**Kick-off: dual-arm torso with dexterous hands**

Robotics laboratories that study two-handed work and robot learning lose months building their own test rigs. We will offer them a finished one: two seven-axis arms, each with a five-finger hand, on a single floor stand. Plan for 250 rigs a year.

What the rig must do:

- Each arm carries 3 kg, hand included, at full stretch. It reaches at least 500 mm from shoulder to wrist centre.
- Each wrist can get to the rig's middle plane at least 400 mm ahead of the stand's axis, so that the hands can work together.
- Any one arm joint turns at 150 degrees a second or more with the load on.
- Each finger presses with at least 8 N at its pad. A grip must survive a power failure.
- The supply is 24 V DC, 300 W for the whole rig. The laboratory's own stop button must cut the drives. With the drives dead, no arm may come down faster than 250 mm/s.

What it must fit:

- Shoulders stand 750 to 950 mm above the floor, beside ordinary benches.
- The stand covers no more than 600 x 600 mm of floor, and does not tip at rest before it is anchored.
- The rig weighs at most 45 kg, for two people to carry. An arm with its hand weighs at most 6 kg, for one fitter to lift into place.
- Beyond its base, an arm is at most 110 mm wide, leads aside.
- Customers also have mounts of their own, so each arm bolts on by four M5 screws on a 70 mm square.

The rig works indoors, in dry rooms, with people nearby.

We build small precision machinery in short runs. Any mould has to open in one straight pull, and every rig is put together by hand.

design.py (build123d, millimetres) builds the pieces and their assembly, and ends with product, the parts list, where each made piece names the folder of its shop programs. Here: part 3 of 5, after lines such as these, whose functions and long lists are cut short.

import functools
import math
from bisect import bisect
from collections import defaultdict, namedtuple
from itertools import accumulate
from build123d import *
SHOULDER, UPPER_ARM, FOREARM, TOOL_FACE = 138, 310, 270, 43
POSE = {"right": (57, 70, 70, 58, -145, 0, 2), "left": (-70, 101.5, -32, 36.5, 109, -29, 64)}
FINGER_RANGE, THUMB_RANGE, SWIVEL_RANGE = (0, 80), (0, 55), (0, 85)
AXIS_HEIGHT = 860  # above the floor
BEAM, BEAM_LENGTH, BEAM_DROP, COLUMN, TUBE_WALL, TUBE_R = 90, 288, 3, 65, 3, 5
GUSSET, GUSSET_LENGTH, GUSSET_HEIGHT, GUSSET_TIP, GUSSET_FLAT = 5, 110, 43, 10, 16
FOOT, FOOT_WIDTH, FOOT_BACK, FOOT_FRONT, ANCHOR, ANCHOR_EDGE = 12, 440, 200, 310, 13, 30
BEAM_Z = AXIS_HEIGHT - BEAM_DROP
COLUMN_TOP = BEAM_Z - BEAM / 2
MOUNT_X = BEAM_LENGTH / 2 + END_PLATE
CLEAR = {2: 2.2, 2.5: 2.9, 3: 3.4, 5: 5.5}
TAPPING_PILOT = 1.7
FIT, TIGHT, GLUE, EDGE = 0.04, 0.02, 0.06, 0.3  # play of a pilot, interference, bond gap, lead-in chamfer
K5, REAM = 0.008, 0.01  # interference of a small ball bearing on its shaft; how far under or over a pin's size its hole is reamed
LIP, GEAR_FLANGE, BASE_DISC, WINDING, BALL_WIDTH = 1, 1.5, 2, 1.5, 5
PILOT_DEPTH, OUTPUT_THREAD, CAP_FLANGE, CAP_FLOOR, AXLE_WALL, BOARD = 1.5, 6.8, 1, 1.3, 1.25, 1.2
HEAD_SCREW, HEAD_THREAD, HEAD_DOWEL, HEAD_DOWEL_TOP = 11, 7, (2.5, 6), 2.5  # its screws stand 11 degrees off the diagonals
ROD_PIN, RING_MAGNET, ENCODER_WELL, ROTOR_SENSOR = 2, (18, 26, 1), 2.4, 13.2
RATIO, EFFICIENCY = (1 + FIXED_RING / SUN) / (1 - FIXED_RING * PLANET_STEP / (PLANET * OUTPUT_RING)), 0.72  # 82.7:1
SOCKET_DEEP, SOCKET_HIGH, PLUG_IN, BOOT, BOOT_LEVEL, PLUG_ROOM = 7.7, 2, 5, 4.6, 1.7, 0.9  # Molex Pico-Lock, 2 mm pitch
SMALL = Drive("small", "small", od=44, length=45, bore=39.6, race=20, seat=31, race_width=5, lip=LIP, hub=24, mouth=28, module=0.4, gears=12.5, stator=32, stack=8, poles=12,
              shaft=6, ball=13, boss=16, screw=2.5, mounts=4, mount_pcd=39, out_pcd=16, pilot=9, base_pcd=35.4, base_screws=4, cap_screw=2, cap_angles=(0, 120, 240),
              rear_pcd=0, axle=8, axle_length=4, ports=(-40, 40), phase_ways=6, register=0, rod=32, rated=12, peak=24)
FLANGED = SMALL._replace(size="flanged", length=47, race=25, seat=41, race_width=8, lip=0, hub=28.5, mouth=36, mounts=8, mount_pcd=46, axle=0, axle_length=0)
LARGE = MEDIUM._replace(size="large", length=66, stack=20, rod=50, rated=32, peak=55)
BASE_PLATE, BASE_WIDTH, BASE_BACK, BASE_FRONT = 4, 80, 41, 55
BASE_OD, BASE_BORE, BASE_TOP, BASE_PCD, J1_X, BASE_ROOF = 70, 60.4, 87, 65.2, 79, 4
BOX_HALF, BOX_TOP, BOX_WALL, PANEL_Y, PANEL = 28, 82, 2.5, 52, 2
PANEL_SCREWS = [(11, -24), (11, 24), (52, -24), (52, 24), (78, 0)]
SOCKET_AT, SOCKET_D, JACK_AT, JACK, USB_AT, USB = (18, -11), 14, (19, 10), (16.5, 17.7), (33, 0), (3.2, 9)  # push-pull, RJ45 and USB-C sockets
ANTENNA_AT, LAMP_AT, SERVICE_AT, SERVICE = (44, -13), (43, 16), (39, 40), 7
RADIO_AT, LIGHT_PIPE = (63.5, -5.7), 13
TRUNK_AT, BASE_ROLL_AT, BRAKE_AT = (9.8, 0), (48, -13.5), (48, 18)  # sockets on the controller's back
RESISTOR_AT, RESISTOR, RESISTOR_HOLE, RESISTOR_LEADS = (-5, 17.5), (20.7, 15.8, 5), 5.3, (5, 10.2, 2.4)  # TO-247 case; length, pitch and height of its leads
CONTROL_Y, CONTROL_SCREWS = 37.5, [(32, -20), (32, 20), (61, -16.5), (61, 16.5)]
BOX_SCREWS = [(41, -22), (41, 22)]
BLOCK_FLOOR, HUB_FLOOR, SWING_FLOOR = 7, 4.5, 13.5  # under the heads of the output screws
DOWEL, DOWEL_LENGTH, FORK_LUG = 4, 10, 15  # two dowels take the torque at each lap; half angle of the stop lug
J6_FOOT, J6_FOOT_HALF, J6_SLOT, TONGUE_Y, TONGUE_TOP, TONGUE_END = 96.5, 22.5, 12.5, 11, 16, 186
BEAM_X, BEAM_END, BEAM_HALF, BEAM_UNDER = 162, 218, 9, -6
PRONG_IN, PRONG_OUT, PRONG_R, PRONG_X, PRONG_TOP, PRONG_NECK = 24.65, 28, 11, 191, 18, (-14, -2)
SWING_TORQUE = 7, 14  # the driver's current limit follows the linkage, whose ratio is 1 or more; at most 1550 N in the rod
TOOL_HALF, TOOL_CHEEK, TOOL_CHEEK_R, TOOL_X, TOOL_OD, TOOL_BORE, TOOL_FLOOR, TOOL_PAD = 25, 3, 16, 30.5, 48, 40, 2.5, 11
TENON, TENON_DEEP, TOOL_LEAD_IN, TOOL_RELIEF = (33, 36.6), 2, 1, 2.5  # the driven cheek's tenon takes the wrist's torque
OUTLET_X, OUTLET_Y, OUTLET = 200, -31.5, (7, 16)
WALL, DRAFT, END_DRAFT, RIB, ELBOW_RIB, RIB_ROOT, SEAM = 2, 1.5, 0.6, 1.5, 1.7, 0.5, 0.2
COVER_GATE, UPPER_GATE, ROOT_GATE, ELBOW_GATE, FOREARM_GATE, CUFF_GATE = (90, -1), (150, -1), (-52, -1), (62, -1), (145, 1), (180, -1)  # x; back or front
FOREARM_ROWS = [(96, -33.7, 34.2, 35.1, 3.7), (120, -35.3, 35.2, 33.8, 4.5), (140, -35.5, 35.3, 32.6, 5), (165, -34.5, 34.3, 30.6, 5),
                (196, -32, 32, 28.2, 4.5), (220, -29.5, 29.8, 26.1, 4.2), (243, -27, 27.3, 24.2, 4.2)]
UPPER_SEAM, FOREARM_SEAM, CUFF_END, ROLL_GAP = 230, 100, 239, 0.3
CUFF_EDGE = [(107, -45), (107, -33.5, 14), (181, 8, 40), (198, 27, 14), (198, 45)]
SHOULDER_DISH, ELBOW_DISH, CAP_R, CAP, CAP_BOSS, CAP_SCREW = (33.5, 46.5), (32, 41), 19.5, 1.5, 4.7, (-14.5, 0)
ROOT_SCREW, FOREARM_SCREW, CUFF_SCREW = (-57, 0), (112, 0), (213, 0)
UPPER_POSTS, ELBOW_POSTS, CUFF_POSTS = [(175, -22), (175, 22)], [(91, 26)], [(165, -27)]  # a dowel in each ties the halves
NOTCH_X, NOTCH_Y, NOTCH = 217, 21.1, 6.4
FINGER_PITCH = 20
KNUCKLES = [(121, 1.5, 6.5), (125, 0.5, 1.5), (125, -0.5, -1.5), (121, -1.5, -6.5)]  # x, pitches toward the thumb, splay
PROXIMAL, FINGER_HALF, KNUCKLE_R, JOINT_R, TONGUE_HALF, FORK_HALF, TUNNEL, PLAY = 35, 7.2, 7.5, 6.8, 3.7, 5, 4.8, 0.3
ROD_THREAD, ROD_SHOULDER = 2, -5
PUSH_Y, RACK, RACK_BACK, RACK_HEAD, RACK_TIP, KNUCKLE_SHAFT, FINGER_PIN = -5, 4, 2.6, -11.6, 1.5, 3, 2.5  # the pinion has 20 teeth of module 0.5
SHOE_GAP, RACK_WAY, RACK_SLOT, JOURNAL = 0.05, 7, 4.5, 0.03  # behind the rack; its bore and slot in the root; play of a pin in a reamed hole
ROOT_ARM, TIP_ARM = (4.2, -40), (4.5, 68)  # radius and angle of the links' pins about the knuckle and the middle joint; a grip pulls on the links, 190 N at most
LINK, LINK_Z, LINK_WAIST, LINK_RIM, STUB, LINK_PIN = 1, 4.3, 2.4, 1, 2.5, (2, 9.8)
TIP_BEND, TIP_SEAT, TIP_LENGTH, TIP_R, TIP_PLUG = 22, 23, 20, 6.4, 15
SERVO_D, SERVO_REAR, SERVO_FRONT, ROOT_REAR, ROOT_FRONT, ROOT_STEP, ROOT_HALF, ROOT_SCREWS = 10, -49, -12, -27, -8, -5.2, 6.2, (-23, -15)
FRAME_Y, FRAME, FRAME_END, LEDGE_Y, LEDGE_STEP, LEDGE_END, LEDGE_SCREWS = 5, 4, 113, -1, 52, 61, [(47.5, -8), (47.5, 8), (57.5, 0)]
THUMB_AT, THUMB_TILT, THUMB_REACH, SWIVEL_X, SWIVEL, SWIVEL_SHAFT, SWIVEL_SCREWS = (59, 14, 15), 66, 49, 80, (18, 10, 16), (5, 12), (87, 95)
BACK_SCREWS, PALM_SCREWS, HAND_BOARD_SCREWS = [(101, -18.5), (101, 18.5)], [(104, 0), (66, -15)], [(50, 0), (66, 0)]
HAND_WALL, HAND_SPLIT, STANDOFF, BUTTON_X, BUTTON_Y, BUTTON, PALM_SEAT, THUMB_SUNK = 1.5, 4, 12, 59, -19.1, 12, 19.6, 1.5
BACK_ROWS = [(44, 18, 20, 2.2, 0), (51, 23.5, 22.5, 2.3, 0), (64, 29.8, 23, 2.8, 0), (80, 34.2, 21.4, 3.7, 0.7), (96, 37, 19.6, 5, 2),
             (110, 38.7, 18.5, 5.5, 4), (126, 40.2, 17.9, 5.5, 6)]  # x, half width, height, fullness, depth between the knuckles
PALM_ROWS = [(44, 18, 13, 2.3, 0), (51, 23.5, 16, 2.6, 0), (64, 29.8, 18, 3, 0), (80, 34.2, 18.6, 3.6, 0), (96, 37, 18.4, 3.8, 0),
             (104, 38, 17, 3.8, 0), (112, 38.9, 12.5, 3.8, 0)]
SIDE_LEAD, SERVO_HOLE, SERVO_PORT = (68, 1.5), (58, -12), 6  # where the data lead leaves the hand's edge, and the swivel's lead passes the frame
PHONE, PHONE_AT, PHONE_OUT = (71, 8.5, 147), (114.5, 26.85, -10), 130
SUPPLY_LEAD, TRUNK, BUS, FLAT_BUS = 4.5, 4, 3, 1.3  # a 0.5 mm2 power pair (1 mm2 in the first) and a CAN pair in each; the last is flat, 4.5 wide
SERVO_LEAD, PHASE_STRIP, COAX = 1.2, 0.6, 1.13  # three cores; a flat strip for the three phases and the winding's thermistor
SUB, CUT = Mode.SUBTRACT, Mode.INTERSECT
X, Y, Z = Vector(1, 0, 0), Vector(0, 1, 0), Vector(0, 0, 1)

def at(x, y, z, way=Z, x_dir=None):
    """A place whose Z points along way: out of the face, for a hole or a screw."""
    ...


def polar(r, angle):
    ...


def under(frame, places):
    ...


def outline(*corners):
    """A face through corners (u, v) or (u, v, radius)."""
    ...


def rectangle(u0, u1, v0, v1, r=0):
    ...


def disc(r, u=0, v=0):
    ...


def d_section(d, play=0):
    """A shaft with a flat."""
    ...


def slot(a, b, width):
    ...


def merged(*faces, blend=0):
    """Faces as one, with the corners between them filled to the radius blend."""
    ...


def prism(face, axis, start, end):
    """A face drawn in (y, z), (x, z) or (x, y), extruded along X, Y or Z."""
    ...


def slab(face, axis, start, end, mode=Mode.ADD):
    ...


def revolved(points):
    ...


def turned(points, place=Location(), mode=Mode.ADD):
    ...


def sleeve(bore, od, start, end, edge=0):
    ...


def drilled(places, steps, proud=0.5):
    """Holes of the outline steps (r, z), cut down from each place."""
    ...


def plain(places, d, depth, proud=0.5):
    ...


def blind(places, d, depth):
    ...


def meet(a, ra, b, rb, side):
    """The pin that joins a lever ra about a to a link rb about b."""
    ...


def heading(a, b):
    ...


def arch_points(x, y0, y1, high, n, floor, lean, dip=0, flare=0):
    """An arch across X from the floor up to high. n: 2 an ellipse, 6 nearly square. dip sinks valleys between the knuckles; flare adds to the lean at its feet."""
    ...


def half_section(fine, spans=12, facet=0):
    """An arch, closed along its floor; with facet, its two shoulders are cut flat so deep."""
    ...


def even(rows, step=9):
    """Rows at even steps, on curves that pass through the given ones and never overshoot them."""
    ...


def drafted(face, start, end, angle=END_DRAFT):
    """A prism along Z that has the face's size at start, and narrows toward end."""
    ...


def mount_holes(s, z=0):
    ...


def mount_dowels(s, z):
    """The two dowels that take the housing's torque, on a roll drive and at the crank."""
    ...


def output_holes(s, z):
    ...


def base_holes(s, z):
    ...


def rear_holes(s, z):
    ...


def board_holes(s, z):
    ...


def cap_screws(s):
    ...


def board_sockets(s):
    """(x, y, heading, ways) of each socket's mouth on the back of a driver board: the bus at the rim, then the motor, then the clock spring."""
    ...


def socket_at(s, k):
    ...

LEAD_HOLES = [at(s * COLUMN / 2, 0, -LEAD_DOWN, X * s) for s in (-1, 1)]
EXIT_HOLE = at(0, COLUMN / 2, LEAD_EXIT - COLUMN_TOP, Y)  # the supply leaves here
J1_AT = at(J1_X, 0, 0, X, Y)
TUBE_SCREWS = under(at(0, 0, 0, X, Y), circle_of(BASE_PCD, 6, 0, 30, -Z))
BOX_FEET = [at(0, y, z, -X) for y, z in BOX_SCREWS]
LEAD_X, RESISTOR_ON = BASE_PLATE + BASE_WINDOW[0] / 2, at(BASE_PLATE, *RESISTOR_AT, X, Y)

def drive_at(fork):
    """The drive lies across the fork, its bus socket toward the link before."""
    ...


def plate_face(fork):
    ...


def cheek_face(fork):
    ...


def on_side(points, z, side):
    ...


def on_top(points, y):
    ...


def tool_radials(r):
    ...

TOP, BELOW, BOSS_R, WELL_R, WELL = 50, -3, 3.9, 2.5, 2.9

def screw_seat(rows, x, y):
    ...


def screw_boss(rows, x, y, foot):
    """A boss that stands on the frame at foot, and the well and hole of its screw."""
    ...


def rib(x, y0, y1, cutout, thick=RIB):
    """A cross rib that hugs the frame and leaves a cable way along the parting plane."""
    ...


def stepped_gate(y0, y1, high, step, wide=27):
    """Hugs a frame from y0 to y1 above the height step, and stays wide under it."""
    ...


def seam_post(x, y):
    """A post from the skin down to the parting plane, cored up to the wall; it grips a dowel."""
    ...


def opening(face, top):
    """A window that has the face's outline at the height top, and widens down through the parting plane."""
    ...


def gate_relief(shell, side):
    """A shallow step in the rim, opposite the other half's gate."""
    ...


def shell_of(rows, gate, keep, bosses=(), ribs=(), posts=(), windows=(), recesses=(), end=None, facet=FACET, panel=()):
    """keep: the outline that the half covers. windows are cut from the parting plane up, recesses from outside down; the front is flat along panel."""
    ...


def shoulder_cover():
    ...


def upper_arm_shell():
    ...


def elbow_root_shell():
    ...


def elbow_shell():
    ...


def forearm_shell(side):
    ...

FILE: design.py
@functools.cache
def forearm_cuff(notched):
    keep = outline(*CUFF_EDGE[::-1], (CUFF_END, -45), (CUFF_END, 45))
    port = opening(rectangle(OUTLET_X - OUTLET[0] / 2 - 0.05, OUTLET_X + OUTLET[0] / 2 + 0.05, -45, -20), OUTLET[1] / 2 + 0.05)
    hug = rib(PRONG_X - 2, -50, TONGUE_Y + 3, stepped_gate(BEAM_UNDER, TONGUE_Y, BEAM_HALF, BEAM_HALF - 4, 16))
    notch = drafted(slot((NOTCH_X + NOTCH / 2, NOTCH_Y), (CUFF_END + 2, NOTCH_Y), NOTCH), 12, TOP, -1)
    shell = shell_of(FOREARM_ROWS, CUFF_GATE, keep, [screw_boss(FOREARM_ROWS, *CUFF_SCREW, BEAM_HALF)], [hug], [seam_post(*xy) for xy in CUFF_POSTS], [port])
    return shell._replace(outer=shell.outer.cut(notch)) if notched else shell

def half_shell(shell, side):
    with BuildPart() as half:
        add(shell.outer)
        add(shell.room, mode=SUB)
        add([*shell.windows, prism(rectangle(-100, 300, -70, 70), "Z", -10, SEAM / 2)], mode=SUB)
        add(gate_relief(shell, side), mode=SUB)
        add(shell.inside)
        add(shell.recesses, mode=SUB)
        if side < 0:
            mirror(about=Plane.XY, mode=Mode.REPLACE)
    return half.part


def make_shoulder_cover(side):
    return half_shell(shoulder_cover(), side)


def make_upper_arm_shell(side):
    return half_shell(upper_arm_shell(), side)


def make_elbow_root_shell(side):
    return half_shell(elbow_root_shell(), side)


def make_elbow_shell(side):
    return half_shell(elbow_shell(), side)


def make_forearm_shell(side):
    return half_shell(forearm_shell(side), side)


def make_forearm_cuff(side):
    return half_shell(forearm_cuff(side > 0), side)


def make_round_cap(screwed=False):
    with BuildPart() as cap:
        slab(disc(CAP_R), "Z", 0, CAP)
        if screwed:
            drilled([at(0, 0, CAP)], [(2.8, 0.3), (CLEAR[2.5] / 2, CLEAR[2.5] / 2 - 2.5), (CLEAR[2.5] / 2, -CAP - 1)])
    return cap.part


# ================================================================ hand
PRESSED, RUNNING = -0.04, 0.2  # a steel pin's hole in nylon
LINK_LENGTH = math.dist(polar(*ROOT_ARM), (PROXIMAL + polar(*TIP_ARM)[0], polar(*TIP_ARM)[1]))
TIP_AT = Rot(0, 0, TIP_BEND) * at(TIP_SEAT, 0, 0, X, Y)
THUMB_FINGER = Rot(0, 0, THUMB_TILT) * Pos(THUMB_REACH, 0, 0) * Rot(180, 0, 0)
FRAME_TOP = FRAME_Y + FRAME


def knuckle_at(k, thumb=1):
    x, pitches, splay = KNUCKLES[k]
    return Pos(x, 0, thumb * pitches * FINGER_PITCH) * Rot(0, -thumb * splay, 0)


def root_screws(y):
    return [at(x, y, 0, Y) for x in ROOT_SCREWS]


def root_section(gap=0):
    half = ROOT_HALF + gap
    return merged(disc(half, PUSH_Y), rectangle(PUSH_Y, FRAME_Y, -half, half))


def pin_holes(points, d):
    plain([at(u, v, 10) for u, v in points], d, 20)


def finger_linkage(bend):
    """How far the second bone curls, and the links' two pins, in the frame of the first bone."""
    stub = polar(ROOT_ARM[0], ROOT_ARM[1] - bend)
    pin = meet((PROXIMAL, 0), TIP_ARM[0], stub, LINK_LENGTH, -1)
    return heading((PROXIMAL, 0), pin) - TIP_ARM[1], stub, pin


def knuckle_section(play=0):
    """The flat looks back, so that the rack's push falls on the shaft's round side."""
    return d_section(KNUCKLE_SHAFT, play).moved(Rot(0, 0, 180))


def make_finger_root():
    """Holds one finger's actuator, backs its rack under the mesh, bears its shaft and anchors its links."""
    shoe, wide, end = PUSH_Y - RACK_BACK - SHOE_GAP, LINK_Z + LINK / 2, ROOT_STEP - 1
    side = outline((ROOT_FRONT, shoe - 1.75), (2.3, shoe - 1.75, 1), (5.4, -2.7, 2), (3.2, FRAME_Y, 3), (ROOT_FRONT, FRAME_Y))
    with BuildPart() as root:
        slab(side, "Z", -TONGUE_HALF, TONGUE_HALF)
        slab(rectangle(ROOT_FRONT, ROOT_STEP, shoe - 1.75, FRAME_Y), "Z", -wide, wide)
        slab(disc((STUB - FIT) / 2, *polar(*ROOT_ARM)), "Z", -wide, wide)
        slab(root_section(), "X", ROOT_REAR, ROOT_FRONT)
        slab(slot((end, 0), (9, 0), RACK_SLOT), "Y", shoe, FRAME_Y, SUB)
        slab(disc(SERVO_D / 2 + GLUE, PUSH_Y), "X", ROOT_REAR, SERVO_FRONT, SUB)
        slab(disc(RACK_WAY / 2, PUSH_Y), "X", SERVO_FRONT, end, SUB)
        pin_holes([(0, 0)], KNUCKLE_SHAFT + JOURNAL)
        plain(root_screws(FRAME_Y), 2, 6)
    return root.part


def make_finger_link():
    eyes = (0, STUB + REAM), (LINK_LENGTH, LINK_PIN[0] + JOURNAL)
    with BuildPart() as link:
        slab(merged(rectangle(0, LINK_LENGTH, -LINK_WAIST / 2, LINK_WAIST / 2), disc(STUB / 2 + LINK_RIM), disc(LINK_PIN[0] / 2 + LINK_RIM, LINK_LENGTH), blend=2), "Z", 0, LINK)
        for u, d in eyes:
            plain([at(u, 0, LINK)], d, LINK + 1)
    return link.part


def knuckle(r, u, half):
    with BuildPart(mode=Mode.PRIVATE) as head:
        slab(disc(r, u), "Z", -half, half)
        fillet(head.edges().filter_by(GeomType.CIRCLE), 2.4)
    return head.part


def make_proximal():
    with BuildPart() as bone:
        slab(rectangle(-JOINT_R + 0.2, JOINT_R - 0.2, -FINGER_HALF + 0.1, FINGER_HALF - 0.1, 4.6), "X", 0, PROXIMAL)
        add([knuckle(KNUCKLE_R, 0, FINGER_HALF), knuckle(JOINT_R, PROXIMAL, FINGER_HALF)])
        slab(outline((-9, -9), (5, -9), (6.8, -TUNNEL), (6.8, TUNNEL), (8, 9), (-9, 9)), "Z", -FORK_HALF, FORK_HALF, SUB)
        slab(slot((PROXIMAL, 0), (PROXIMAL, 9), 2 * JOINT_R + 0.8), "Z", -FORK_HALF, FORK_HALF, SUB)
        slab(rectangle(-TUNNEL, TUNNEL, -FORK_HALF, FORK_HALF, 0.3), "X", 0, PROXIMAL, SUB)
        saddle = outline((3.2, -4.6), (5.6, -4.6), (6.8, -TUNNEL), (12, -TUNNEL), (12, TUNNEL), (6.8, TUNNEL), (5.6, 4.6), (3.2, 4.6))
        slab((saddle - disc(GLUE - PUSH_Y - 0.05)).face(), "Z", -RACK / 2, RACK / 2)  # the pinion's idle teeth are potted in it
        slab(knuckle_section(PRESSED), "Z", -9, 9, SUB)
        pin_holes([(PROXIMAL, 0)], FINGER_PIN + RUNNING)
        slab(slot(*(finger_linkage(bend)[2] for bend in (20, 55)), LINK_PIN[0] + 2 * RUNNING), "Z", 0, FINGER_HALF, SUB)  # the links' pin goes in here, with the finger half shut
    return bone.part


def make_distal():
    folded = Rot(0, 0, -finger_linkage(FINGER_RANGE[1])[0] - 8)
    with BuildPart() as bone:
        turned([(0, -TIP_SEAT), (TIP_R + 0.4, -TIP_SEAT), (TIP_R, 0), (3.2, 0), (2.6, TIP_PLUG, 0.6), (0, TIP_PLUG)], TIP_AT)
        slab(disc(JOINT_R + PLAY), "Z", -9, 9, SUB)
        slab(rectangle(-20, 0, -JOINT_R, JOINT_R).moved(folded), "Z", -9, 9, SUB)
        slab(merged(disc(JOINT_R - PLAY), rectangle(0, 9, -4, 3).moved(Rot(0, 0, TIP_BEND))), "Z", -TONGUE_HALF, TONGUE_HALF)
        pin_holes([(0, 0)], FINGER_PIN + 2 * PRESSED)  # sintered small, then reamed; the pin's three grooves bite here
        pin_holes([polar(*TIP_ARM)], LINK_PIN[0] - TIGHT)  # sintered small, then reamed to a light press fit
    return bone.part


def make_fingertip():
    with BuildPart() as tip:
        with BuildSketch(Plane.XZ) as half:
            with BuildLine():
                Polyline((0, TIP_LENGTH), (0, TIP_PLUG + 0.3), (2.62, TIP_PLUG + 0.3), (3.25, 0), (TIP_R, 0), (TIP_R - 0.9, TIP_LENGTH - 6))
                TangentArc((TIP_R - 0.9, TIP_LENGTH - 6), (1, TIP_LENGTH), tangent=(-0.9, TIP_LENGTH - 6))
                Line((1, TIP_LENGTH), (0, TIP_LENGTH))
            make_face()
        revolve(half.sketch, Axis.Z)
    return tip.part


def make_knuckle_shaft():
    with BuildPart() as shaft:  # its flat clocks the pinion; the knurl that bites into the bone is left out
        slab(knuckle_section(), "Z", -7, 7)
        turned(sleeve(0, KNUCKLE_SHAFT + 0.1, -7, 7, EDGE), mode=CUT)
    return shaft.part


def make_pinion():
    with BuildPart() as pinion:  # at its pitch circle, as is the rack
        slab(disc(-PUSH_Y - 0.05), "Z", -RACK / 2, RACK / 2)
        slab(knuckle_section(-TIGHT), "Z", -RACK, RACK, SUB)
    return pinion.part


def make_rack():
    with BuildPart() as rack:
        slab(outline((RACK_HEAD, -RACK_BACK), (RACK_TIP, -RACK_BACK), (RACK_TIP, 0), (RACK_HEAD + 2.2, 0), (RACK_HEAD, 1.5)), "Z", -RACK / 2, RACK / 2)
        turned([(0, 0), (1.5, 0), (1.5, ROD_SHOULDER), (ROD_THREAD / 2, ROD_SHOULDER), (ROD_THREAD / 2, -0.5), (0, -0.5)], at(RACK_HEAD, 0, 0, X))
    return rack.part


def make_actuator_case():
    with BuildPart() as case:
        turned([(0, SERVO_REAR), (SERVO_D / 2, SERVO_REAR, 0.5), (SERVO_D / 2, SERVO_FRONT, EDGE), (1.53, SERVO_FRONT), (1.53, SERVO_FRONT - 13), (0, SERVO_FRONT - 13)], at(0, PUSH_Y, 0, X))
    return case.part


def make_actuator_rod():
    with BuildPart() as rod:
        turned([(0, -13), (1.5, -13), (1.5, ROD_SHOULDER), (ROD_THREAD / 2, ROD_SHOULDER), (ROD_THREAD / 2, -1.5, 0.2), (0, -1.5)], at(RACK_HEAD, 0, 0, X))
    return rod.part


def make_thumb_base():
    """Swings on the swivel servo's shaft and shrouds the thumb's root."""
    front = SWIVEL_X - THUMB_AT[0] - 0.5
    with BuildPart() as shroud:
        slab(outline((-13, -8.5, 7.5), (FRAME_TOP, -8.5, 4), (FRAME_TOP, 8.5, 4), (-13, 8.5, 7.5)), "X", -THUMB_REACH - 2, ROOT_FRONT)
        fillet(shroud.faces().sort_by(Axis.X)[0].edges(), 3.5)
        turned(sleeve(0, 12, 2, front, 0.5), THUMB_FINGER.inverse() * at(0, 0, 0, X))
        slab(root_section(0.2), "X", ROOT_REAR, 0, SUB)
        slab(disc(SERVO_D / 2 + 0.4, PUSH_Y), "X", SERVO_REAR - 0.5, 0, SUB)
        slab(disc(2.6, PUSH_Y), "X", -THUMB_REACH - 9, 0, SUB)
        drilled(root_screws(FRAME_TOP), [(2.3, -THUMB_SUNK), (1.25, -THUMB_SUNK), (1.25, -FRAME - 0.2)])
        add(prism(d_section(SWIVEL_SHAFT[0], GLUE), "X", front - SWIVEL_SHAFT[1], front + 1).moved(THUMB_FINGER.inverse()), mode=SUB)
    return shroud.part


def make_swivel_case():
    long, high, wide = SWIVEL
    with BuildPart() as case:
        slab(rectangle(-high / 2, high / 2, -wide / 2, wide / 2, 2), "X", 0, long)
        slab(disc(SWIVEL_SHAFT[0] / 2 + 0.03), "X", 0, 4, SUB)
        plain([at(x - SWIVEL_X, -high / 2, 0, -Y) for x in SWIVEL_SCREWS], 2.5, 5)
    return case.part


def make_swivel_shaft():
    with BuildPart() as shaft:
        slab(disc(SWIVEL_SHAFT[0] / 2), "X", -0.5, 3.9)
        slab(d_section(SWIVEL_SHAFT[0]), "X", -0.5 - SWIVEL_SHAFT[1], -0.5)
    return shaft.part


def make_hand_coupling():
    start, spigot, relief = TOOL_X + TOOL_FLOOR, (TOOL_BORE - FIT) / 2, TOOL_BORE / 2 - 0.25
    with BuildPart() as coupling:
        turned([(0, start), (relief, start, TOOL_LEAD_IN), (relief, start + TOOL_RELIEF), (spigot, start + TOOL_RELIEF), (spigot, TOOL_FACE), (0, TOOL_FACE)], at(0, 0, 0, X))
        slab(rectangle(LEDGE_Y, FRAME_Y, -12.5, 12.5, 2), "X", TOOL_FACE, LEDGE_STEP)
        slab(rectangle(LEDGE_Y, FRAME_Y, -5, 5), "X", TOOL_FACE, LEDGE_END)
        slab(disc(TOOL_BORE / 2 - 5), "X", start, TOOL_FACE - 2.5, SUB)
        slab(rectangle(-TOOL_BORE, -5.5, -4.2, 4.2, 4.1), "X", TOOL_FACE - 7, TOOL_FACE, SUB)
        plain(tool_radials(TOOL_BORE / 2), 2.5, 6.5)
        plain(on_top(LEDGE_SCREWS, FRAME_Y), 2.5, 9)
        plain(on_top(HAND_BOARD_SCREWS[:1], FRAME_Y), 4.6, 9)
    return coupling.part


def finger_screws(thumb):
    return [knuckle_at(k, thumb) * place for k in range(4) for place in root_screws(FRAME_TOP)]


def make_palm_frame():
    """Flat, so that the left hand's is the right hand's turned over."""
    edge = [(44.5, -12, 1), (52, -20, 6), (80, -30.5, 20), (96, -34), (FRAME_END, -35.5, 1), (FRAME_END, 35.5, 1), (96, 34), (SWIVEL_X + 0.5, 22.5, 1),
            (SWIVEL_X + 0.5, 5.5, 2), (55, 5.5, 2), (52.5, 12, 1), (44.5, 12, 1)]
    with BuildPart() as frame:
        slab(outline(*edge), "Y", FRAME_Y, FRAME_TOP)
        for points, d in ((LEDGE_SCREWS, CLEAR[2.5]), (BACK_SCREWS, 2.4), (PALM_SCREWS, 2), (HAND_BOARD_SCREWS, 4.2), ([SERVO_HOLE], SERVO_PORT),
                          ([(x, THUMB_AT[2]) for x in SWIVEL_SCREWS], CLEAR[2.5])):
            plain(on_top(points, FRAME_TOP), d, FRAME + 1)
        plain(finger_screws(1), 2.4, FRAME + 1)
    return frame.part


def hand_body(rows, way, wall=0):
    """The back (way -1) or the palm (way 1) of the hand, from the plane where they meet."""
    place = Plane((0, HAND_SPLIT, 0), x_dir=X, z_dir=Y * way)
    sections = [half_section(arch_points(x, wall - half, half - wall, high - wall, n, -wall / 2, 0, dip), 28 if way < 0 else 12) for x, half, high, n, dip in even(rows, 6)]
    if wall:
        sections = [sections[0].translate(-X), *sections[1:-1], sections[-1].translate(X * (1 if way < 0 else -wall))]
    return place * Solid.make_loft(sections)


def make_hand_back():
    half_way = hand_body(BACK_ROWS, -1, HAND_WALL / 2)
    with BuildPart() as back:
        add(hand_body(BACK_ROWS, -1))
        add(hand_body(BACK_ROWS, -1, HAND_WALL), mode=SUB)
        for x, z in BACK_SCREWS:
            slab(disc(2.7, x, z), "Y", HAND_SPLIT - 1, FRAME_Y)
            add(prism(disc(2.7, x, z), "Y", -20, HAND_SPLIT - 1) & half_way)
        for k in range(4):
            add(prism(rectangle(-3, 20, -10.6, 12 if k == 0 else 10.6).moved(Pos(0, -1.4 * (k == 3))), "Y", -20, 10).moved(knuckle_at(k)), mode=SUB)
        for z in (-FINGER_PITCH + 0.3, 0, FINGER_PITCH - 0.3):
            slab(outline((108, z, 1.5), (124, z - 6), (130, z), (124, z + 6)), "Y", -20, 10, SUB)
        slab(disc(BUTTON / 2 + GLUE, BUTTON_X), "Y", -25, 0, SUB)
        blind([at(x, FRAME_Y, z, Y) for x, z in BACK_SCREWS], TAPPING_PILOT, 8)
        slab(slot(SIDE_LEAD, (SIDE_LEAD[0], HAND_SPLIT + 2), BUS + 1), "Z", -40, 40, SUB)  # a notch each side: one back serves both hands
    return back.part


def make_palm_shell(thumb):
    x, y, z = THUMB_AT
    sweep = revolved([(0, -20), (60, -20), (60, 13 + 60 / math.tan(math.radians(THUMB_TILT))), (0, 13)]).moved(at(x, y, z, X)) & prism(rectangle(30, 130, 5.8, 60), "Y", 0, 60)
    with BuildPart() as palm:
        add(hand_body(PALM_ROWS, 1))
        add(hand_body(PALM_ROWS, 1, HAND_WALL), mode=SUB)
        add(sweep, mode=SUB)
        slab(rectangle(108, 115, -36, 36), "Y", 0, FRAME_TOP + 0.2, SUB)
        plain(finger_screws(1), 4.8, 1, 2.1)
        for u, v in PALM_SCREWS:
            slab(disc(3.2, u, v), "Y", FRAME_TOP, PALM_SEAT + 0.7)
        drilled([at(u, PALM_SEAT - 1, v, Y) for u, v in PALM_SCREWS], [(2.1, 0), (1.2, 0), (1.2, -12)], 5)
        if thumb < 0:
            mirror(about=Plane.XY, mode=Mode.REPLACE)
    return palm.part


def hand_board_outline():
    return outline((46, -13.5, 2), (52, -17.5, 2), (69.5, -17.5, 2), (69.5, 17.5, 2), (52, 17.5, 2), (46, 13.5, 2))


def make_hand_board():
    with BuildPart() as board:
        slab(hand_board_outline(), "Z", 0, BOARD)
        plain([at(x, z, BOARD) for x, z in HAND_BOARD_SCREWS], 2.7, BOARD + 1)
    return board.part


def make_button():
    with BuildPart() as button:
        turned([(0, -5), (BUTTON / 2, -5), (BUTTON / 2, 0, 0.3), (4.6, 0), (4.6, -0.4), (4, -0.4), (4, 0), (0, 0)])
    return button.part


def make_phone():
    wide, thick, long = PHONE
    with BuildPart() as phone:
        slab(rectangle(-wide / 2, wide / 2, -long / 2, long / 2, 10), "Y", -thick / 2, thick / 2)
        fillet(phone.edges().filter_by(lambda e: abs(abs(e.center().Y) - thick / 2) < 0.01), 2.5)
        slab(rectangle(4 - wide / 2, 42 - wide / 2, long / 2 - 41, long / 2 - 4, 7), "Y", -thick / 2, 0.6 - thick / 2, SUB)
        for u, v in ((13, 13), (13, 31), (31, 22)):
            slab(disc(6.5, u + 1 - wide / 2, long / 2 - v), "Y", -thick / 2, 0)
    return phone.part


# ================================================================ assembly: every copy is placed, joined and ordered in one go
PLACES, BODIES = defaultdict(list), defaultdict(list)
JOINS, JOINTS, LOOPS, COUPLES, DRIVES, TOOLS, CABLES = [], [], [], [], [], [], []
SCREW_KINDS = {"ISO4762": "Cap screw", "ISO10642": "Countersunk screw", "WOOD": "Countersunk tapping screw", "TAPPING": "Tapping screw"}
Built = namedtuple("Built", "steps cap sockets")
SCREWS = {}  # those that go into metal have a patch of thread locker


def point(frame, x=0, y=0, z=0):
    return [round(v, 4) for v in (frame * Pos(x, y, z)).position]


def along(frame, way=Z):
    return [round(v, 6) for v in (frame * Pos(way)).position - frame.position]


class Bench(list):
    """The steps that build one group."""

    def put(self, piece, body, place, way=Z, travel=30, join=(), together=False):
        """Puts a copy in from way (in its own frame; a list: along that path); join: (copy, kind) pairs; together: in one move with the copy before."""
        PLACES[piece].append(place)
        name = f"{piece}-{len(PLACES[piece])}"
        BODIES[body].append(name)
        JOINS.extend([name, other, kind] for other, kind in join)
        if together:
            self[-1]["put"].append(name)
        elif isinstance(way, list):
            self.append({"put": [name], "path": [along(place, move) for move in way]})
        else:
            self.append({"put": [name], "from": along(place, way), "travel": travel} if self else {"put": [name]})
        return name

    def screws(self, standard, body, places):
        kind, size = standard.split()
        SCREWS[piece := f"{SCREW_KINDS[kind]} {size}"] = standard
        for k, place in enumerate(places):
            self.put(piece, body, place, Z, float(size.split("x")[1]) + 6, together=k > 0 and along(place) == along(places[k - 1]))

    def bearing(self, name, inner, outer, place, way=Z, travel=12, on=None, within=None, bonded=False):
        """inner, outer: the bodies of its rings; on, within: the shaft and the bore that they are pressed to; bonded: it slides on the shaft with retaining compound."""
        ring = self.put(f"{name} inner ring", inner, place, way, travel, [(on, "glue" if bonded else "press")] * bool(on))
        return ring, self.put(f"{name} outer ring", outer, place, join=[(within, "press")] * bool(within), together=True)

    def dowels(self, d, body, tops, into, length=DOWEL_LENGTH):
        return [self.put(f"Dowel {d}x{length}", body, top * Pos(0, 0, -length), Z, length + 2, [(into, "press")], k > 0) for k, top in enumerate(tops)]

    def plug(self, piece, body, socket, path=None):
        """Its latches are left out."""
        name, place = socket
        self.put(piece, body, place, path or X, PLUG_IN + 0.5, [(name, "press")])

    def fit(self, name, steps, frame, way, travel=0):
        move = {"path": [along(frame, leg) for leg in way]} if isinstance(way, list) else {"from": along(frame, way), "travel": travel}
        self += [{"group": name, "steps": steps}, {"put": [f"@{name}"], **move}]


def hinge(name, on, moves, frame, way=Z, limits=None, stands=0, kind="hinge", after=None):
    JOINTS.append({"name": name, "type": kind, "on": on, "moves": moves, "at": point(frame), "axis": along(frame, way),
                   **({"range": [round(v - stands, 2) for v in limits]} if limits else {}), **({"after": after} if after else {})})


def on(body, frame, *points):
    return [(body, (frame * Pos(*p)).position) for p in points]


def cable(d, corners, finish="black rubber", widest=200):
    """A cable along corners of (body, point), each rounded as widely as its legs allow."""
    legs = [b - a for (_, a), (_, b) in zip(corners, corners[1:])]
    turns = [0, *(math.tan(math.radians(a.get_angle(b) / 2)) + 1e-3 for a, b in zip(legs, legs[1:])), 0]
    room = [leg.length / (a + b or 1) for leg, a, b in zip(legs, turns, turns[1:])]
    through = [(*corners[0], legs[0])]
    for k, (body, p) in enumerate(corners[1:-1]):
        reach = turns[k + 1] * min(room[k], room[k + 1], widest)
        through += [(body, p - legs[k].normalized() * reach, legs[k]), (body, p + legs[k + 1].normalized() * reach, legs[k + 1])]
    through.append((*corners[-1], legs[-1]))
    through = [a for a, b in zip(through, through[1:]) if (a[1] - b[1]).length > d / 2] + through[-1:]
    CABLES.append({"d": d, "finish": finish, "through": [[body, [round(v, 3) for v in p], [round(v, 4) for v in way.normalized()]] for body, p, way in through]})


def build_drive(s, joint, frame, angle, fixed, output, speed, turns=None):
    """One joint drive, stacked into its housing from the rear. turns: a crank between it and the joint."""
    inner, rotor, out = SMALL if s is FLANGED else s, f"{joint} rotor", frame * Rot(0, 0, angle)
    size, family, front = inner.size.title(), s.family.title(), (s.size if s is FLANGED else s.family).title()
    motor = frame * Pos(0, 0, s.z_gears - inner.z_gears)  # the flanged drive has the small one's, set back by its wider bearing
    drive, base, shaft, rear = Bench(), Bench(), Bench(), Bench()
    back = dict(way=-Z, travel=s.length + 15)
    housing = drive.put(f"{s.size.title()} drive housing", fixed, frame)
    race, _ = drive.bearing(f"{front} output bearing", output, fixed, frame * Pos(0, 0, s.z_gears), within=housing, **(back if s.lip else {}))
    if s is FLANGED:
        drive.dowels(HEAD_DOWEL[0], fixed, under(frame, mount_dowels(s, HEAD_DOWEL_TOP)), housing, HEAD_DOWEL[1])
    drive.put(f"{front} ring gear", fixed, frame, **back)
    gear = drive.put(f"{front} output gear", output, out, join=[(race, "press")], together=True)
    sun = drive.put(f"{family} sun gear", rotor, motor, together=True)
    rod = drive.put(f"Encoder rod {ROD_PIN}x{s.rod}", output, frame * Pos(0, 0, s.z_sensed), join=[(gear, "press")], **back)

    boss = base.put(f"{size} motor base", fixed, motor)
    balls = [base.bearing(f"{family} rotor bearing", rotor, fixed, frame * Pos(0, 0, z), way, within=boss)[0] for z, way in ((s.z_base - BALL_WIDTH, Z), (s.z_tail, -Z))]
    drive.fit(f"{joint} motor base", base, frame, **back)
    drive.screws("ISO4762 M2x8", fixed, under(frame, base_holes(s, s.z_base - BASE_DISC)))
    stator = drive.put("Swing stator" if turns else f"{size} stator", fixed, motor, join=[(boss, "glue")], **back)  # the crank outruns its joint

    hub = shaft.put(f"{size} rotor shaft", rotor, motor, join=[(ball, "glue") for ball in balls])
    magnets = shaft.put(f"{size} magnet ring", rotor, motor, join=[(hub, "glue")])
    shaft.put("Rotor encoder magnet", rotor, frame * Pos(0, 0, s.z_sensed), -Z, 8, [(hub, "glue")])
    drive.fit(f"{joint} rotor shaft", shaft, frame, **back)
    drive.put("Output encoder magnet", output, frame * Pos(0, 0, s.z_sensed), -Z, 25, [(rod, "glue")])

    seat, card, sockets = frame * Pos(0, 0, s.z_cap), Bench(), []
    cap, board = rear.put(f"{front} rear cap", fixed, seat), card.put(f"{family} driver board", fixed, seat)
    for k, (*_, ways) in enumerate(board_sockets(s)):
        place = frame * socket_at(s, k)
        sockets.append((card.put(f"Lead socket {ways}-way", fixed, place, travel=5, join=[(board, "solder")]), place))
    if s.rear_pcd and fixed != "stand":  # the flat lead's other plug passes through the axle
        card.plug("Flat lead plug 4-way", fixed, sockets[-1])
    rear.fit(f"{joint} driver", card, frame, Z, 10)
    rear.screws("ISO4762 M2x6", fixed, under(seat, board_holes(s, BOARD)))
    rear.plug(f"Flat lead plug {s.phase_ways}-way", fixed, sockets[len(s.ports)])  # through the cap's notch, before the cap goes home
    drive.fit(f"{joint} rear cap", rear, frame, -Z, 20)
    drive.screws("ISO10642 M2.5x8" if s.rear_pcd else "ISO10642 M2x6", fixed, under(frame, cap_screws(s)))

    # the strip is bonded to the housing's wall beside the rotor; its slack lies in a loop in the cap's notch
    wall, front, loop = 0.55 - s.bore / 2, s.z_core + WINDING + PHASE_STRIP / 2, CAP_FLOOR + 0.45 - s.length
    cable(PHASE_STRIP, on(fixed, frame, (3 - s.stator / 2, 0, front), (wall, 0, front), (wall, 0, s.z_hub), (wall, 0, loop), (wall + 3.3, 0, loop))
          + on(fixed, sockets[len(s.ports)][1], (3, 0, SOCKET_HIGH / 2)), "copper", 3.2 * PHASE_STRIP)
    hinge(rotor, fixed, rotor, frame)
    COUPLES.append({"follows": rotor, "drive": turns or joint, "ratio": round(RATIO, 3), "between": [sun, gear], "unit": True})
    rated, peak = SWING_TORQUE if turns else (s.rated, s.peak)
    DRIVES.append({"joint": joint, "by": [stator, magnets], "rated": rated, "peak": peak, "speed": speed, "brake": False})
    return Built(drive, cap, sockets)


def build_stand():
    stand, top = Bench(), Pos(0, 0, COLUMN_TOP)
    foot = stand.put("Foot", "stand", Location())
    column = stand.put("Column", "stand", top, join=[(foot, "weld")])  # MIG fillet welds throughout
    for angle in range(0, 360, 90):
        stand.put("Rib", "stand", Rot(0, 0, angle) * at(COLUMN / 2, GUSSET / 2, FOOT, -Y, X), X, 30, [(foot, "weld"), (column, "weld")])
    beam = stand.put("Beam", "stand", Pos(0, 0, BEAM_Z), join=[(column, "weld")])
    for s in (-1, 1):
        stand.put("Gusset", "stand", top * at(s * COLUMN / 2, s * GUSSET / 2, 0, Y * -s, X * s), -Y, 30, [(beam, "weld"), (column, "weld")])
        stand.put("End plate", "stand", at(s * BEAM_LENGTH / 2, 0, AXIS_HEIGHT, X * s, Y * s), join=[(beam, "weld")])
    for piece, place in (*(("Lead grommet", hole) for hole in LEAD_HOLES), ("Exit grommet", EXIT_HOLE)):
        stand.put(piece, "stand", top * place, travel=8, join=[(column, "press")])  # a grommet's inner lip is left out
    return stand


def link_frames(side):
    """The base's frame and those of the seven links, as the arm stands."""
    s, q = (-1 if side == "right" else 1), POSE[side]
    steps = [Pos(SHOULDER, 0, 0) * Rot(q[0], 0, 0), Rot(0, 0, q[1]), Pos(UPPER_ARM, 0, 0) * Rot(q[2], 0, 0), Rot(0, 0, q[3]),
             Rot(q[4], 0, 0), Pos(FOREARM, 0, 0) * Rot(0, q[5], 0), Rot(0, 0, q[6])]
    return list(accumulate(steps, lambda frame, step: frame * step, initial=at(s * MOUNT_X, 0, AXIS_HEIGHT, Y * s, X * s)))


def build_base(side, frame, drive):
    base, floor, box, panel = Bench(), Bench(), Bench(), Bench()
    on_panel = lambda xz, y=PANEL_Y + PANEL: frame * at(xz[0], y, xz[1], Y, X)
    base.put("Base tube", "stand", frame * J1_AT)
    base.fit(f"{side} base-roll drive", drive.steps, frame, -X, 90)
    base.screws("ISO4762 M3x10", "stand", under(frame * J1_AT, mount_holes(LARGE, BASE_ROOF)))
    base.plug("Flat lead plug 4-way", "stand", drive.sockets[0])
    base.put("Split grommet", "stand", frame, -X, 14)  # with the trunk laid in it
    floor.put("Base plate", "stand", frame)
    floor.put("Brake resistor", "stand", frame * RESISTOR_ON, travel=10)  # on heat-sink paste
    floor.screws("ISO4762 M3x8", "stand", [frame * RESISTOR_ON * Pos(0, 0, RESISTOR[2])])
    base.fit(f"{side} base plate", floor, frame, -X, 30)
    base.screws("ISO10642 M3x10", "stand", under(frame, TUBE_SCREWS))

    cover, control = box.put("Electronics cover", "stand", frame), Bench()
    for y, z in BOX_SCREWS:
        box.put("Insert M3", "stand", frame * at(BASE_PLATE, y, z, -X), travel=8, join=[(cover, "press")])  # knurled, and melted in
    box.put("Service plug", "stand", frame * Pos(*SERVICE_AT, BOX_HALF - BOX_WALL), travel=6, join=[(cover, "glue")])
    board = control.put("Controller board", "stand", on_panel((0, 0), CONTROL_Y))
    for piece, xz in (("Network socket", JACK_AT), ("USB socket", USB_AT)):
        control.put(piece, "stand", on_panel(xz, CONTROL_Y + BOARD), join=[(board, "solder")])
    control.put("Power socket", "stand", on_panel(SOCKET_AT), join=[(board, "solder")])
    behind = lambda xz, way=X: frame * at(xz[0], CONTROL_Y, xz[1], -Y, way)
    trunk = control.put("Trunk socket", "stand", behind(TRUNK_AT), join=[(board, "solder")])
    socket = control.put("Lead socket 4-way", "stand", behind(BASE_ROLL_AT), travel=5, join=[(board, "solder")])
    brake = control.put("Lead socket 2-way", "stand", behind(BRAKE_AT, -X), travel=5, join=[(board, "solder")])
    box.fit(f"{side} controller", control, frame, -Y, 45)
    box.screws("TAPPING 2.2x6.5", "stand", [frame * at(x, CONTROL_Y, z, -Y) for x, z in CONTROL_SCREWS])
    box.put("Trunk plug", "stand", behind(TRUNK_AT), travel=8, join=[(trunk, "snap")])  # the leads have the slack to be plugged with the cover off
    box.plug("Flat lead plug 4-way", "stand", (socket, behind(BASE_ROLL_AT)))
    box.plug("Flat lead plug 2-way", "stand", (brake, behind(BRAKE_AT, -X)))
    base.fit(f"{side} electronics", box, frame, Y, 45)
    base.screws("ISO10642 M3x8", "stand", under(frame, BOX_FEET))

    plate = panel.put("Connector panel", "stand", frame)
    panel.put("Antenna", "stand", on_panel(ANTENNA_AT), travel=16)
    panel.put("Antenna nut", "stand", on_panel(ANTENNA_AT, PANEL_Y - 2), -Z, 14)
    panel.put("Status lamp", "stand", on_panel(LAMP_AT), travel=LIGHT_PIPE + 2, join=[(plate, "glue")])
    base.fit(f"{side} panel", panel, frame, Y, 25)
    base.screws("TAPPING 2.2x6.5", "stand", [on_panel(xz) for xz in PANEL_SCREWS])
    base.put("Power socket nut", "stand", on_panel(SOCKET_AT), travel=6)
    return base

def build_fork(bench, name, fork, drive, frames, bodies, foot, seat, frame):
    """A drive between two side plates on the copy foot, and the fork that it turns, closed by the next roll drive's seat: its steps, and the copy frame."""
    s, (fixed, moving), (held, turning), title = fork.drive, frames, bodies, fork.axis.title()
    plate_screw, mount = f"ISO10642 M3x{2 * fork.plate + 2}", fixed * drive_at(fork)
    for side in (1, -1):
        bench.dowels(fork.foot.dowel, held, under(fixed, on_side(fork.foot.dowels, plate_face(fork), side)), foot)
    bench.put(f"{title} front plate", held, fixed)
    bench.screws(plate_screw, held, under(fixed, on_side(fork.foot.screws, plate_face(fork), 1)))
    bench.fit(f"{name} drive", drive.steps, fixed, -Z, 80)
    bench.screws(plate_screw, held, under(mount, mount_holes(s, fork.plate)))
    bench.plug("Round lead plug", held, drive.sockets[0], [X * 12, Z * 40])
    bench.put(f"{title} rear plate", held, fixed, -Z)
    bench.screws(plate_screw, held, under(fixed, on_side(fork.foot.screws, plate_face(fork), -1)) + under(mount, rear_holes(s, -s.length - fork.plate)))
    bench.put(f"{title} driven cheek", turning, moving)
    bench.screws("ISO4762 M3x10", turning, under(moving * drive_at(fork), output_holes(s, HUB_FLOOR - LIP)))
    bench.fit(f"{name} seat", seat, moving, X, 30)
    idler = Bench()
    cheek = idler.put(f"{title} idler cheek", turning, moving)
    idler.bearing("Idler bearing", held, turning, moving * Pos(0, 0, -cheek_face(fork)), -Z, on=drive.cap, within=cheek, bonded=True)
    bench.fit(f"{name} idler", idler, moving, -Z, 20)
    for side in (1, -1):
        bench.dowels(fork.tail.dowel, turning, under(moving, on_side(fork.tail.dowels, cheek_face(fork), side)), frame)
        bench.screws(plate_screw, turning, under(moving, on_side(fork.tail.screws, cheek_face(fork), side)))
    bench.put("Lead guide", turning, moving * at(0, 0, -cheek_face(fork), Z, Vector(*polar(1, fork.notch), 0)), -Z, 20, [(cheek, "glue")])


def close_shell(bench, name, body, frame, rows=None, screw=None, length=0, posts=(), pegged=()):
    halves, pins = [], []
    for k, (side, which) in enumerate(zip((1, -1), HALVES)):
        halves.append(bench.put(f"{name} {which}", body, frame, Z * side, 50, [(other, "press") for other in (*pins, *pegged[k:k + 1])]))
        if side > 0:
            pins = bench.dowels(DOWEL, body, under(frame, on_side(posts, DOWEL_LENGTH / 2, -1)), halves[0])
        if screw:
            bench.screws(f"ISO4762 M2.5x{length}", body, under(frame, on_side([screw], screw_seat(rows, *screw), side)))
    return halves
